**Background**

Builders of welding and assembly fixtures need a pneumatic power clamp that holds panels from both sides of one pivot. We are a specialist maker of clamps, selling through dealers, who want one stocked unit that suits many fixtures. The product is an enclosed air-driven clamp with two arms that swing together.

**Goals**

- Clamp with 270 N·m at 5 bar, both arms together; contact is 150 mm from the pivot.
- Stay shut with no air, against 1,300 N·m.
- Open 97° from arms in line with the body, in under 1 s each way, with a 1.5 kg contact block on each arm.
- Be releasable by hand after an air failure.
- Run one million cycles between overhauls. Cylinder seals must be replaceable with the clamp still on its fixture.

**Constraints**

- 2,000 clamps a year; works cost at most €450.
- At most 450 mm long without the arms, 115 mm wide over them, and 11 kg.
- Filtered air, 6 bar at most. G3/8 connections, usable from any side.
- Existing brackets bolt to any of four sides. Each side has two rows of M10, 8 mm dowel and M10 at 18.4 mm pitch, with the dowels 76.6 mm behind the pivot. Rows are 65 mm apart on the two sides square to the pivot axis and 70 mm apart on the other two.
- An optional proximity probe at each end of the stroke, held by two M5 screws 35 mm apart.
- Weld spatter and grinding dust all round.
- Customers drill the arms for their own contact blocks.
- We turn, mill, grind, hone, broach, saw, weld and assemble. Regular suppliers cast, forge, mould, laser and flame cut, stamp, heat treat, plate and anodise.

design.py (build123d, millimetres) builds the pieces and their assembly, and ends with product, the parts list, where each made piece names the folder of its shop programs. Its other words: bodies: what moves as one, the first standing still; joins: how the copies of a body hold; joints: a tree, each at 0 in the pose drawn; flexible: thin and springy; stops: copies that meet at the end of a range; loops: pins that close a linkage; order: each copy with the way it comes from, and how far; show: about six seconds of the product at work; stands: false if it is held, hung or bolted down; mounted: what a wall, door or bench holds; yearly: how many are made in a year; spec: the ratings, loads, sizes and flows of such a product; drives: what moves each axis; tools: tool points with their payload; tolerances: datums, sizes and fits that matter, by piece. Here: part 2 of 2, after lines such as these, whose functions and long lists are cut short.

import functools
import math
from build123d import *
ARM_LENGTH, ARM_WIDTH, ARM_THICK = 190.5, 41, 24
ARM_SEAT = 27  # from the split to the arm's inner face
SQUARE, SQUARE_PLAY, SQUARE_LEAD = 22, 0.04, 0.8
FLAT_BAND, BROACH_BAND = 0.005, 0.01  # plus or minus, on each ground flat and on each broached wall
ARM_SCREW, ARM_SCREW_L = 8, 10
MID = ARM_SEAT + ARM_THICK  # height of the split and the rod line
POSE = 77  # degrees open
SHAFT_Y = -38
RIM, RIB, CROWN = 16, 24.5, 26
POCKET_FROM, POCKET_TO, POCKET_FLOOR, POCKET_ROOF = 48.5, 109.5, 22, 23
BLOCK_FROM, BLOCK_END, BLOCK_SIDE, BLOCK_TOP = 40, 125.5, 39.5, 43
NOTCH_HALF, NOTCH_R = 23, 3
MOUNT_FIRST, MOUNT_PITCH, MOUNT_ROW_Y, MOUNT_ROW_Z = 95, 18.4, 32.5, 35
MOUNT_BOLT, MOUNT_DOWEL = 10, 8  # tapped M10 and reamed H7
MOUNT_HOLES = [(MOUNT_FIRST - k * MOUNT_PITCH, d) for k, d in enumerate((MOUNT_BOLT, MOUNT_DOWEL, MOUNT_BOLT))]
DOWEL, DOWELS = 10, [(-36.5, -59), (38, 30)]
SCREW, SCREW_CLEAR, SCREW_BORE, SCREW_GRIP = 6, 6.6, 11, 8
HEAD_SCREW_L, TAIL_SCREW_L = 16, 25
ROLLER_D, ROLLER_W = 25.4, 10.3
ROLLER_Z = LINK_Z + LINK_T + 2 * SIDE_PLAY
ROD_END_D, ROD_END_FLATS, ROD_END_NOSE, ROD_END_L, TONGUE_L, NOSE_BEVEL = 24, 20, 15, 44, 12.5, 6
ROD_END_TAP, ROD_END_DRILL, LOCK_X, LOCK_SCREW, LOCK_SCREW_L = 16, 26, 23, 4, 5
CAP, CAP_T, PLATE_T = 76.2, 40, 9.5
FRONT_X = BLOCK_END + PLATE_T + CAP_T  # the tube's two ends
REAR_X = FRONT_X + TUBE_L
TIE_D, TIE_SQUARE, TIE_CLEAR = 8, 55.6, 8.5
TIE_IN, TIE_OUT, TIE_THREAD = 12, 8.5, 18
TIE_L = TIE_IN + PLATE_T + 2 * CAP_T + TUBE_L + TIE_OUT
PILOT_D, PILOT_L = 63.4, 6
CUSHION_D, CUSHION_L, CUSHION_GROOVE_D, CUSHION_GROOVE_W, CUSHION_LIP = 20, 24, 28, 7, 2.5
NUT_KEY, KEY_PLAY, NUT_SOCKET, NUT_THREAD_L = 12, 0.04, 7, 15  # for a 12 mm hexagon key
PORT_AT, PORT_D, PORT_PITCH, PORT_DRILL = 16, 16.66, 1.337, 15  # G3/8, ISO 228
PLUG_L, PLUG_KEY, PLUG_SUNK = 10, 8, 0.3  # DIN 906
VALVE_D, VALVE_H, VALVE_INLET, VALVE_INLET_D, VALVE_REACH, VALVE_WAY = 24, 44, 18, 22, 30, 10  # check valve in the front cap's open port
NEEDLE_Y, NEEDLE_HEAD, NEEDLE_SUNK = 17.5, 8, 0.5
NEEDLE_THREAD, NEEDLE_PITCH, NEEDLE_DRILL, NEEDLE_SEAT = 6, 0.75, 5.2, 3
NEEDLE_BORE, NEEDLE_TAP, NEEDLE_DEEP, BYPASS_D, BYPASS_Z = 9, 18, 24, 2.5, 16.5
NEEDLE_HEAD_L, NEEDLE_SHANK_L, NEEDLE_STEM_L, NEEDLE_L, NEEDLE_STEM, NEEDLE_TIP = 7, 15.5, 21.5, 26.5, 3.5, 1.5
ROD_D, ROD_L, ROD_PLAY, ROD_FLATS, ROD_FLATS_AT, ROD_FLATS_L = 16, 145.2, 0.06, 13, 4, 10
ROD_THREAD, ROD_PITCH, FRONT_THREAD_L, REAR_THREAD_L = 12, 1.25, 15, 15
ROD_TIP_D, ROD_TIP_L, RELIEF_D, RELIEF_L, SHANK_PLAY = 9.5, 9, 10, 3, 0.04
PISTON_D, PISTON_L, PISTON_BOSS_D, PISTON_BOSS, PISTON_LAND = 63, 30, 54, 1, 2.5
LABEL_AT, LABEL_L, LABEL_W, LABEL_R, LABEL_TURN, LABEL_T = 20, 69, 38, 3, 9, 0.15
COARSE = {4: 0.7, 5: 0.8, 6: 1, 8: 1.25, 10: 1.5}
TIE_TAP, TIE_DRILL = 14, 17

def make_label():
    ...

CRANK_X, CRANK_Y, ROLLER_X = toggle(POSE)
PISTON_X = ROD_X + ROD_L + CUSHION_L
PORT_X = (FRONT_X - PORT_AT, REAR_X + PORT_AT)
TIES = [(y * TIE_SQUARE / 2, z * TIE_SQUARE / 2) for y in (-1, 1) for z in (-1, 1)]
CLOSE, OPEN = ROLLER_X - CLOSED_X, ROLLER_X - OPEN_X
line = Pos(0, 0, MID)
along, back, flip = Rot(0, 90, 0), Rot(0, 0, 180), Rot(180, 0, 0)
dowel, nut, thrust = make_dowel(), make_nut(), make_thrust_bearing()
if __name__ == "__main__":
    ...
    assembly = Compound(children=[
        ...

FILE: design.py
        *[line * Pos(REAR_X + CAP_T, y, z) * along * nut for y, z in TIES],  # Tie rod nut
        line * Pos(FRONT_X + LABEL_AT, 0) * Rot(LABEL_TURN, 0, 0) * make_label(),  # Label-1
    ])


def thread(male, d, pitch, start, end):
    return {"male": male, "d": d, "pitch": pitch, "from": list(start), "to": list(end)}


def made(folder, material, finish, *threads):
    return {"folder": folder, "material": material, "finish": finish, **({"threads": list(threads)} if threads else {})}


def housing_threads(way):
    """For the tie rods and the fixture's screws; way is 1 in the upper half and -1 in the lower."""
    ties = [thread(False, TIE_D, COARSE[TIE_D], (BLOCK_END, y, z), (BLOCK_END - TIE_TAP, y, z)) for y, z in TIES if z * way > 0]
    ends = [((MOUNT_ROW_Y, BLOCK_TOP), (MOUNT_ROW_Y, POCKET_ROOF)), ((BLOCK_SIDE, MOUNT_ROW_Z), (NOTCH_HALF, MOUNT_ROW_Z))]
    return ties + [thread(False, d, COARSE[d], *[(x, side * y, way * z) for y, z in pair])
                   for x, d in MOUNT_HOLES if d == MOUNT_BOLT for side in (-1, 1) for pair in ends]


def needle_thread(x):
    return thread(False, NEEDLE_THREAD, NEEDLE_PITCH, (x, NEEDLE_Y, CAP / 2 - NEEDLE_BORE), (x, NEEDLE_Y, CAP / 2 - NEEDLE_TAP))


def square_faces(across, heights, band):
    """The four faces of a square at each height, each held to its place within band."""
    return [{"at": [x * across / 2, y * across / 2, z], "place": band} for z in heights for x, y in ((1, 0), (0, 1), (-1, 0), (0, -1))]


def seal(name, material="rubber NBR"):
    return {"bought": name, "material": material, "finish": "black rubber"}


def copies(name, *numbers):
    return [f"{name}-{n}" for n in numbers]


def put(names, way, travel):
    return {"put": [names] if isinstance(names, str) else names, "from": list(way), "travel": travel}


UP, DOWN, FRONT, REAR, VIEWER = (0, 0, 1), (0, 0, -1), (-1, 0, 0), (1, 0, 0), (0, -1, 0)
ARM_WAY = (-math.cos(math.radians(POSE)), math.sin(math.radians(POSE)), 0)
GRIP_AT = 150  # from the shaft to where the arms clamp
ROD_TAIL = ROD_L + CUSHION_L + PISTON_L


def cap_steps(name, n, inward):
    """The cushion ring is folded to pass the mouth, and springs open in its groove."""
    plugs = copies("Port plug", 3 * n - 2, 3 * n - 1, 3 * n)
    return [{"put": [name]}, put(f"Cushion ring-{n}", inward, 15), put(f"Tube O-ring-{n}", inward, 15),
            {"group": f"needle {n}", "steps": [{"put": [f"Cushion needle-{n}"]}, put(f"Needle O-ring-{n}", UP, 10)]}, put(f"@needle {n}", UP, 35),
            put(plugs[0], UP, 15), put(plugs[1], VIEWER, 15), put(plugs[2], DOWN, 15)]


product = {
    "name": "Enclosed pneumatic power clamp, dual arm",
    "yearly": 2000,
    "pieces": {
        "Lower housing": made("lower_housing", "steel C45", "blackened steel", *housing_threads(-1)),
        "Upper housing": made("upper_housing", "steel C45", "blackened steel", *housing_threads(1)),
        "Stop block": made("stop_block", "case-hardening steel 16MnCr5", "steel"),
        "Crankshaft": made("crankshaft", "case-hardening steel 16MnCr5", "blackened steel"),
        "Arm": made("arm", "steel C45", "#746c63 steel"),
        "Link": made("link", "steel C45", "steel"),
        "Crank pin": made("crank_pin", "bearing steel 100Cr6", "steel"),
        "Roller pin": made("roller_pin", "bearing steel 100Cr6", "steel"),
        "Pivot bush": made("pivot_bush", "bearing steel 100Cr6", "steel"),
        # The rollers run on lined bushes: needles of this size bear 6.3 kN, and the holding torque puts 20.9 kN on each.
        "Track roller": made("track_roller", "bearing steel 100Cr6", "steel"),
        # plain bronze in place of needle thrust cages, whose stock size for this shaft would foul the links
        "Thrust bearing": made("thrust_bearing", "phosphor bronze", "bronze"),
        "Rod end": made("rod_end", "steel C45", "blackened steel",
                        thread(False, ROD_THREAD, ROD_PITCH, (ROD_END_L, 0, 0), (ROD_END_L - ROD_END_TAP, 0, 0))),
        "Piston rod": made("piston_rod", "hardened shaft steel", "chrome",
                           thread(True, ROD_THREAD, ROD_PITCH, (-RELIEF_L, 0, 0), (-FRONT_THREAD_L, 0, 0)),
                           thread(True, ROD_THREAD, ROD_PITCH, (ROD_TAIL + 1, 0, 0), (ROD_TAIL + REAR_THREAD_L, 0, 0))),
        "Piston": made("piston", "aluminium 6061-T6", "aluminium"),
        "Cushion sleeve": made("cushion_sleeve", "free-cutting steel 11SMnPb30", "steel"),
        "Cushion nut": made("cushion_nut", "free-cutting steel 11SMnPb30", "steel", thread(False, ROD_THREAD, ROD_PITCH, (0, 0, 0), (NUT_THREAD_L, 0, 0))),
        "Gland": made("gland", "phosphor bronze", "bronze"),
        "Front plate": made("front_plate", "aluminium 6061-T6", "aluminium"),
        "Front cap": made("front_cap", "aluminium 6061-T6", "aluminium", needle_thread(-PORT_AT)),
        "Rear cap": made("rear_cap", "aluminium 6061-T6", "aluminium", needle_thread(PORT_AT)),
        # honed to Ra 0.2, hard anodised and polished
        "Tube": made("tube", "aluminium 6061-T6", "black"),
        "Tie rod": made("tie_rod", "steel C45", "blackened steel", thread(True, TIE_D, COARSE[TIE_D], (0, 0, 0), (TIE_THREAD, 0, 0)),
                        thread(True, TIE_D, COARSE[TIE_D], (TIE_L, 0, 0), (TIE_L - TIE_THREAD, 0, 0))),
        "Cushion needle": made("cushion_needle", "stainless steel 303", "stainless steel",
                               thread(True, NEEDLE_THREAD, NEEDLE_PITCH, (0, 0, -NEEDLE_HEAD_L - 2), (0, 0, -NEEDLE_SHANK_L))),
        "Dowel": {"bought": f"ISO2338 {DOWEL}x{2 * RIM}"},
        "Head screw": {"bought": f"ISO4762 M{SCREW}x{HEAD_SCREW_L}", "finish": "blackened steel"},
        "Tail screw": {"bought": f"ISO4762 M{SCREW}x{TAIL_SCREW_L}", "finish": "blackened steel"},
        "Arm screw": {"bought": f"ISO4026 M{ARM_SCREW}x{ARM_SCREW_L}", "finish": "blackened steel"},
        "Lock screw": {"bought": f"ISO4026 M{LOCK_SCREW}x{LOCK_SCREW_L}", "finish": "blackened steel"},
        "Tie rod nut": {"bought": f"ISO4032 M{TIE_D}"},
        "Port plug": {"bought": "socket pipe plug DIN 906 R3/8, precoated with thread sealant", "material": "steel", "finish": "steel", "grams": 12,
                      "threads": [thread(True, PORT_D, PORT_PITCH, (0, 0, 0), (0, 0, -PLUG_L))]},
        # traps the opening air, so that open arms don't fall shut when the supply fails
        "Check valve": {"bought": "pilot-operated check valve with manual bleed, male G3/8 with face seal to female G3/8, pilot port G1/8",
                        "material": "aluminium 6061-T6", "finish": "aluminium", "grams": 80,
                        "threads": [thread(True, PORT_D, PORT_PITCH, (0, 0, 0), (0, 0, -PLUG_L))]},
        "Release plug": {"bought": "soft push-in blanking plug for a 7 mm hole, 16 mm head", "material": "TPU", "finish": "white plastic", "grams": 0.3},
        # about 40 kN static; drawn as one ring
        "Needle bearing": {"bought": "full-complement drawn-cup needle bearing B-208, 31.75 x 38.1 x 12.7", "material": "bearing steel 100Cr6",
                           "finish": "steel", "grams": 30},
        # 260 MPa static and 140 MPa moving, friction about 0.05
        "Roller bush": {"bought": "wrapped steel bush with woven PTFE liner 12.7 x 15.08 x 9.5 (1/2 x 19/32 x 3/8 in)", "material": "steel",
                        "finish": "steel", "grams": 3},
        "Shaft O-ring": seal("ORING 31x1.5"),
        "Tube O-ring": seal("ORING 60x2"),
        "Gland O-ring": seal("ORING 24.5x2"),
        "Piston O-ring": seal("ORING 11.5x1.5"),
        "Needle O-ring": seal("ORING 5.5x1.5"),
        "Cup seal": seal("pneumatic U-cup piston lip seal 54 x 63.5 x 4.8 (2 1/8 x 2 1/2 x 3/16 in)"),
        "Rod seal": seal("pneumatic U-cup rod lip seal 16 x 22 x 4", "TPU"),
        "Wiper": seal("rod wiper 16 x 22 x 3.5", "TPU"),
        "Cushion ring": seal("cushioning lip seal with check valve 20 x 28 x 7"),
        "Guide band": {"bought": "split PTFE guide band 8 x 1.5 for a 63.5 bore", "material": "PTFE", "finish": "brown plastic", "flexible": True},
        "Label": {"bought": "blank self-adhesive polyester label 69 x 40", "material": "PET", "finish": "white plastic", "flexible": True},
    },
    "bodies": {
        "frame": ["Lower housing-1"],
        "slider": ["Rod end-1", "Pivot bush-2", "Lock screw-1", "Piston rod-1", "Cushion sleeve-1", "Piston-1", "Cushion nut-1",
                   "Piston O-ring-1", "Cup seal-1", "Cup seal-2", "Guide band-1"],
        "links": ["Link-1", "Link-2", "Crank pin-1", "Roller pin-1"],
        "upper roller": ["Track roller-1", "Roller bush-1"],
        "lower roller": ["Track roller-2", "Roller bush-2"],
        "arms": ["Crankshaft-1", "Pivot bush-1", "Arm-1", "Arm-2", "Arm screw-1", "Arm screw-2"],
    },
    "joins": [
        ["Needle bearing-1", "Upper housing-1", "press"], ["Needle bearing-2", "Lower housing-1", "press"],
        ["Dowel-1", "Lower housing-1", "press"], ["Dowel-2", "Lower housing-1", "press"],
        ["Pivot bush-1", "Crankshaft-1", "press"], ["Pivot bush-2", "Rod end-1", "press"],
        *[[pin_copy, link_copy, "press"] for pin_copy in ("Crank pin-1", "Roller pin-1") for link_copy in ("Link-1", "Link-2")],
        *[[f"Roller bush-{n}", f"Track roller-{n}", "press"] for n in (1, 2)],
        ["Release plug-1", "Stop block-1", "press"],
        ["Label-1", "Tube-1", "glue"],
        # medium-strength thread locker
        *[[f"Tie rod nut-{n}", f"Tie rod-{n}", "glue"] for n in (1, 2, 3, 4)],
        ["Cushion nut-1", "Piston rod-1", "glue"], ["Lock screw-1", "Rod end-1", "glue"],
        *[[f"Arm screw-{n}", f"Arm-{n}", "glue"] for n in (1, 2)],
    ],
    "joints": [
        {"name": "stroke", "type": "slide", "on": "frame", "moves": "slider", "at": [PISTON_X, 0, MID], "axis": FRONT, "range": [OPEN, CLOSE]},
        {"name": "link", "type": "hinge", "on": "slider", "moves": "links", "at": [ROLLER_X, 0, MID], "axis": UP},
        {"name": "upper roller", "type": "hinge", "on": "links", "moves": "upper roller", "at": [ROLLER_X, 0, MID + ROLLER_Z + ROLLER_W / 2], "axis": UP},
        {"name": "lower roller", "type": "hinge", "on": "links", "moves": "lower roller", "at": [ROLLER_X, 0, MID - ROLLER_Z - ROLLER_W / 2], "axis": UP},
        {"name": "swing", "type": "hinge", "on": "frame", "moves": "arms", "at": [0, SHAFT_Y, MID], "axis": UP},
    ],
    "loops": [{"between": ["links", "arms"], "at": [CRANK_X, CRANK_Y, MID], "axis": UP}],
    # Closed, the roller pin is past centre and the load holds the rod end on its stop; open, only the air holds the arms.
    "stops": [{"joint": "stroke", "at": CLOSE, "between": ["Rod end-1", "Stop block-1"]},
              {"joint": "stroke", "at": OPEN, "between": ["Piston-1", "Rear cap-1"]}],
    # 63.5 bore: it closes with 1580 N at 5 bar and 1900 N at 6 bar, and opens with 6% less.
    # The fixture's 5/2 valve feeds the rear cap's open port and the check valve, whose pilot branches off the closing line.
    # The clamp has no electrics.
    "drives": [{"joint": "stroke", "by": ["Tube-1", "Piston-1"], "rated": 1580, "peak": 1900, "speed": 140}],
    # the user's contact block on each arm
    "tools": [{"on": arm_copy, "at": [GRIP_AT * ARM_WAY[0], SHAFT_Y + GRIP_AT * ARM_WAY[1], MID + side * (ARM_SEAT + ARM_THICK / 2)], "payload_kg": 1.5}
              for arm_copy, side in (("Arm-1", 1), ("Arm-2", -1))],
    # The head is built and closed first, and the cylinder is then stacked on its four tie rods; it can be resealed with the head shut.
    # Grease the piston's O-ring, and turn the piston on over the rod's thread.
    # Pack the head with grease. Tighten the housing screws to 14 N m, the cushion nut to 25 N m, the tie rod nuts crosswise to 15 N m.
    "order": [
        # each link is pressed down to the pins' shoulders
        {"group": "toggle", "steps": [
            {"put": ["Link-2"]}, put(["Crank pin-1", "Roller pin-1"], UP, 30),
            {"group": "crank", "steps": [{"put": ["Crankshaft-1"]}, put("Pivot bush-1", UP, 60)]}, put("@crank", UP, 70),
            {"group": "rod end", "steps": [{"put": ["Rod end-1"]}, put("Pivot bush-2", UP, 20)]}, put("@rod end", UP, 70),
            put("Link-1", UP, 60)]},
        *[{"group": f"roller {n}", "steps": [{"put": [f"Track roller-{n}"]}, put(f"Roller bush-{n}", UP, 15)]} for n in (1, 2)],
        {"group": "upper half", "steps": [{"put": ["Upper housing-1"]}, put("Shaft O-ring-1", DOWN, 30), put("Needle bearing-1", DOWN, 30)]},
        {"group": "front end", "steps": [
            *cap_steps("Front cap-1", 1, REAR),
            {"group": "gland", "steps": [{"put": ["Gland-1"]}, put("Rod seal-1", REAR, 12), put("Wiper-1", FRONT, 12), put("Gland O-ring-1", REAR, 15)]},
            put("@gland", FRONT, 25)]},
        {"group": "piston", "steps": [{"put": ["Piston-1"]}, put("Piston O-ring-1", FRONT, 10), put("Guide band-1", REAR, 25),
                                      put("Cup seal-1", FRONT, 15), put("Cup seal-2", REAR, 15)]},
        {"group": "rear end", "steps": cap_steps("Rear cap-1", 2, FRONT)},
        {"put": ["Lower housing-1"]}, put("Shaft O-ring-2", UP, 30), put("Needle bearing-2", UP, 30),
        put(["Dowel-1", "Dowel-2", "Stop block-1"], UP, 25),
        # The lower thrust bearing lies on its cup, and the lower roller in its track, before shaft and pin come down into them.
        put("Thrust bearing-2", UP, 30), put("@roller 2", UP, 30), put("@toggle", UP, 70),
        put("Piston rod-1", REAR, 80), put("Lock screw-1", UP, 15), put("@roller 1", UP, 20), put("Thrust bearing-1", UP, 55),
        put("@upper half", UP, 60), put(copies("Head screw", 1, 2, 3, 4) + copies("Tail screw", 1, 2), DOWN, 55),
        put(copies("Tie rod", 1, 2, 3, 4), REAR, 20), put("Front plate-1", REAR, 220), put("@front end", REAR, 225),
        put("Cushion sleeve-1", REAR, 125), put("@piston", REAR, 100), put("Cushion nut-1", REAR, 70),
        put("Tube-1", REAR, 170), put("@rear end", REAR, 60), put(copies("Tie rod nut", 1, 2, 3, 4), REAR, 15),
        put("Arm-1", UP, 30), put("Arm-2", DOWN, 30), put(["Arm screw-1", "Arm screw-2"], [-v for v in ARM_WAY], 25),
        put("Check valve-1", (0, 1, 0), 15), put("Release plug-1", FRONT, 15), put("Label-1", UP, 20),
    ],
    "show": [{"move": {"stroke": OPEN}, "seconds": 0.7}, {"move": {"stroke": CLOSE}, "seconds": 1.6}, {"move": {"stroke": CLOSE}, "seconds": 0.8},
             {"move": {"stroke": OPEN}, "seconds": 1.6}, {"move": {"stroke": 0}, "seconds": 0.8}],
    # The squares are ground after hardening and the arms are broached, which leaves 0.01 to 0.07 of play across the flats.
    "tolerances": {
        "Crankshaft": {"features": square_faces(SQUARE - SQUARE_PLAY, (ARM_THICK / 2 - MID, MID - ARM_THICK / 2), FLAT_BAND)},
        "Arm": {"features": square_faces(SQUARE, [ARM_THICK / 4], BROACH_BAND)},
    },
    "stands": False,
    "mounted": ["Lower housing-1", "Upper housing-1"],
    "spec": {
        "grams": 8500,
        "mates": [["Check valve-1", "G3/8"], ["Rear cap-1", "G3/8"], ["Lower housing-1", "M10"], ["Upper housing-1", "M10"]],
        # It clamps with 270 N m and holds 1,300 N m. That is 41.8 kN in the links, 185 MPa in the roller bushes,
        # and 16.5 kN on each shaft bearing (27 kN on one of them if a single arm bears).
        "loads": [{"joint": "swing", "newton_metres": 1300}, {"in": "Tube-1", "bar": 6}],
        "work": [{"drive": "stroke", "by": "fluid", "out": "swing", "travel": 97, "rated": 1580}],
        "flows": [{"of": "air", "bar": 6, "in": [x, y, MID], "out": [end, 0, MID + 20], "open": {"stroke": 25}}
                  for x, y, end in ((PORT_X[0] + VALVE_REACH - 3, CAP / 2 + VALVE_INLET, FRONT_X + PILOT_L + 3),
                                    (PORT_X[1], CAP / 2 - 3, REAR_X - PILOT_L - 3))],
    },
}
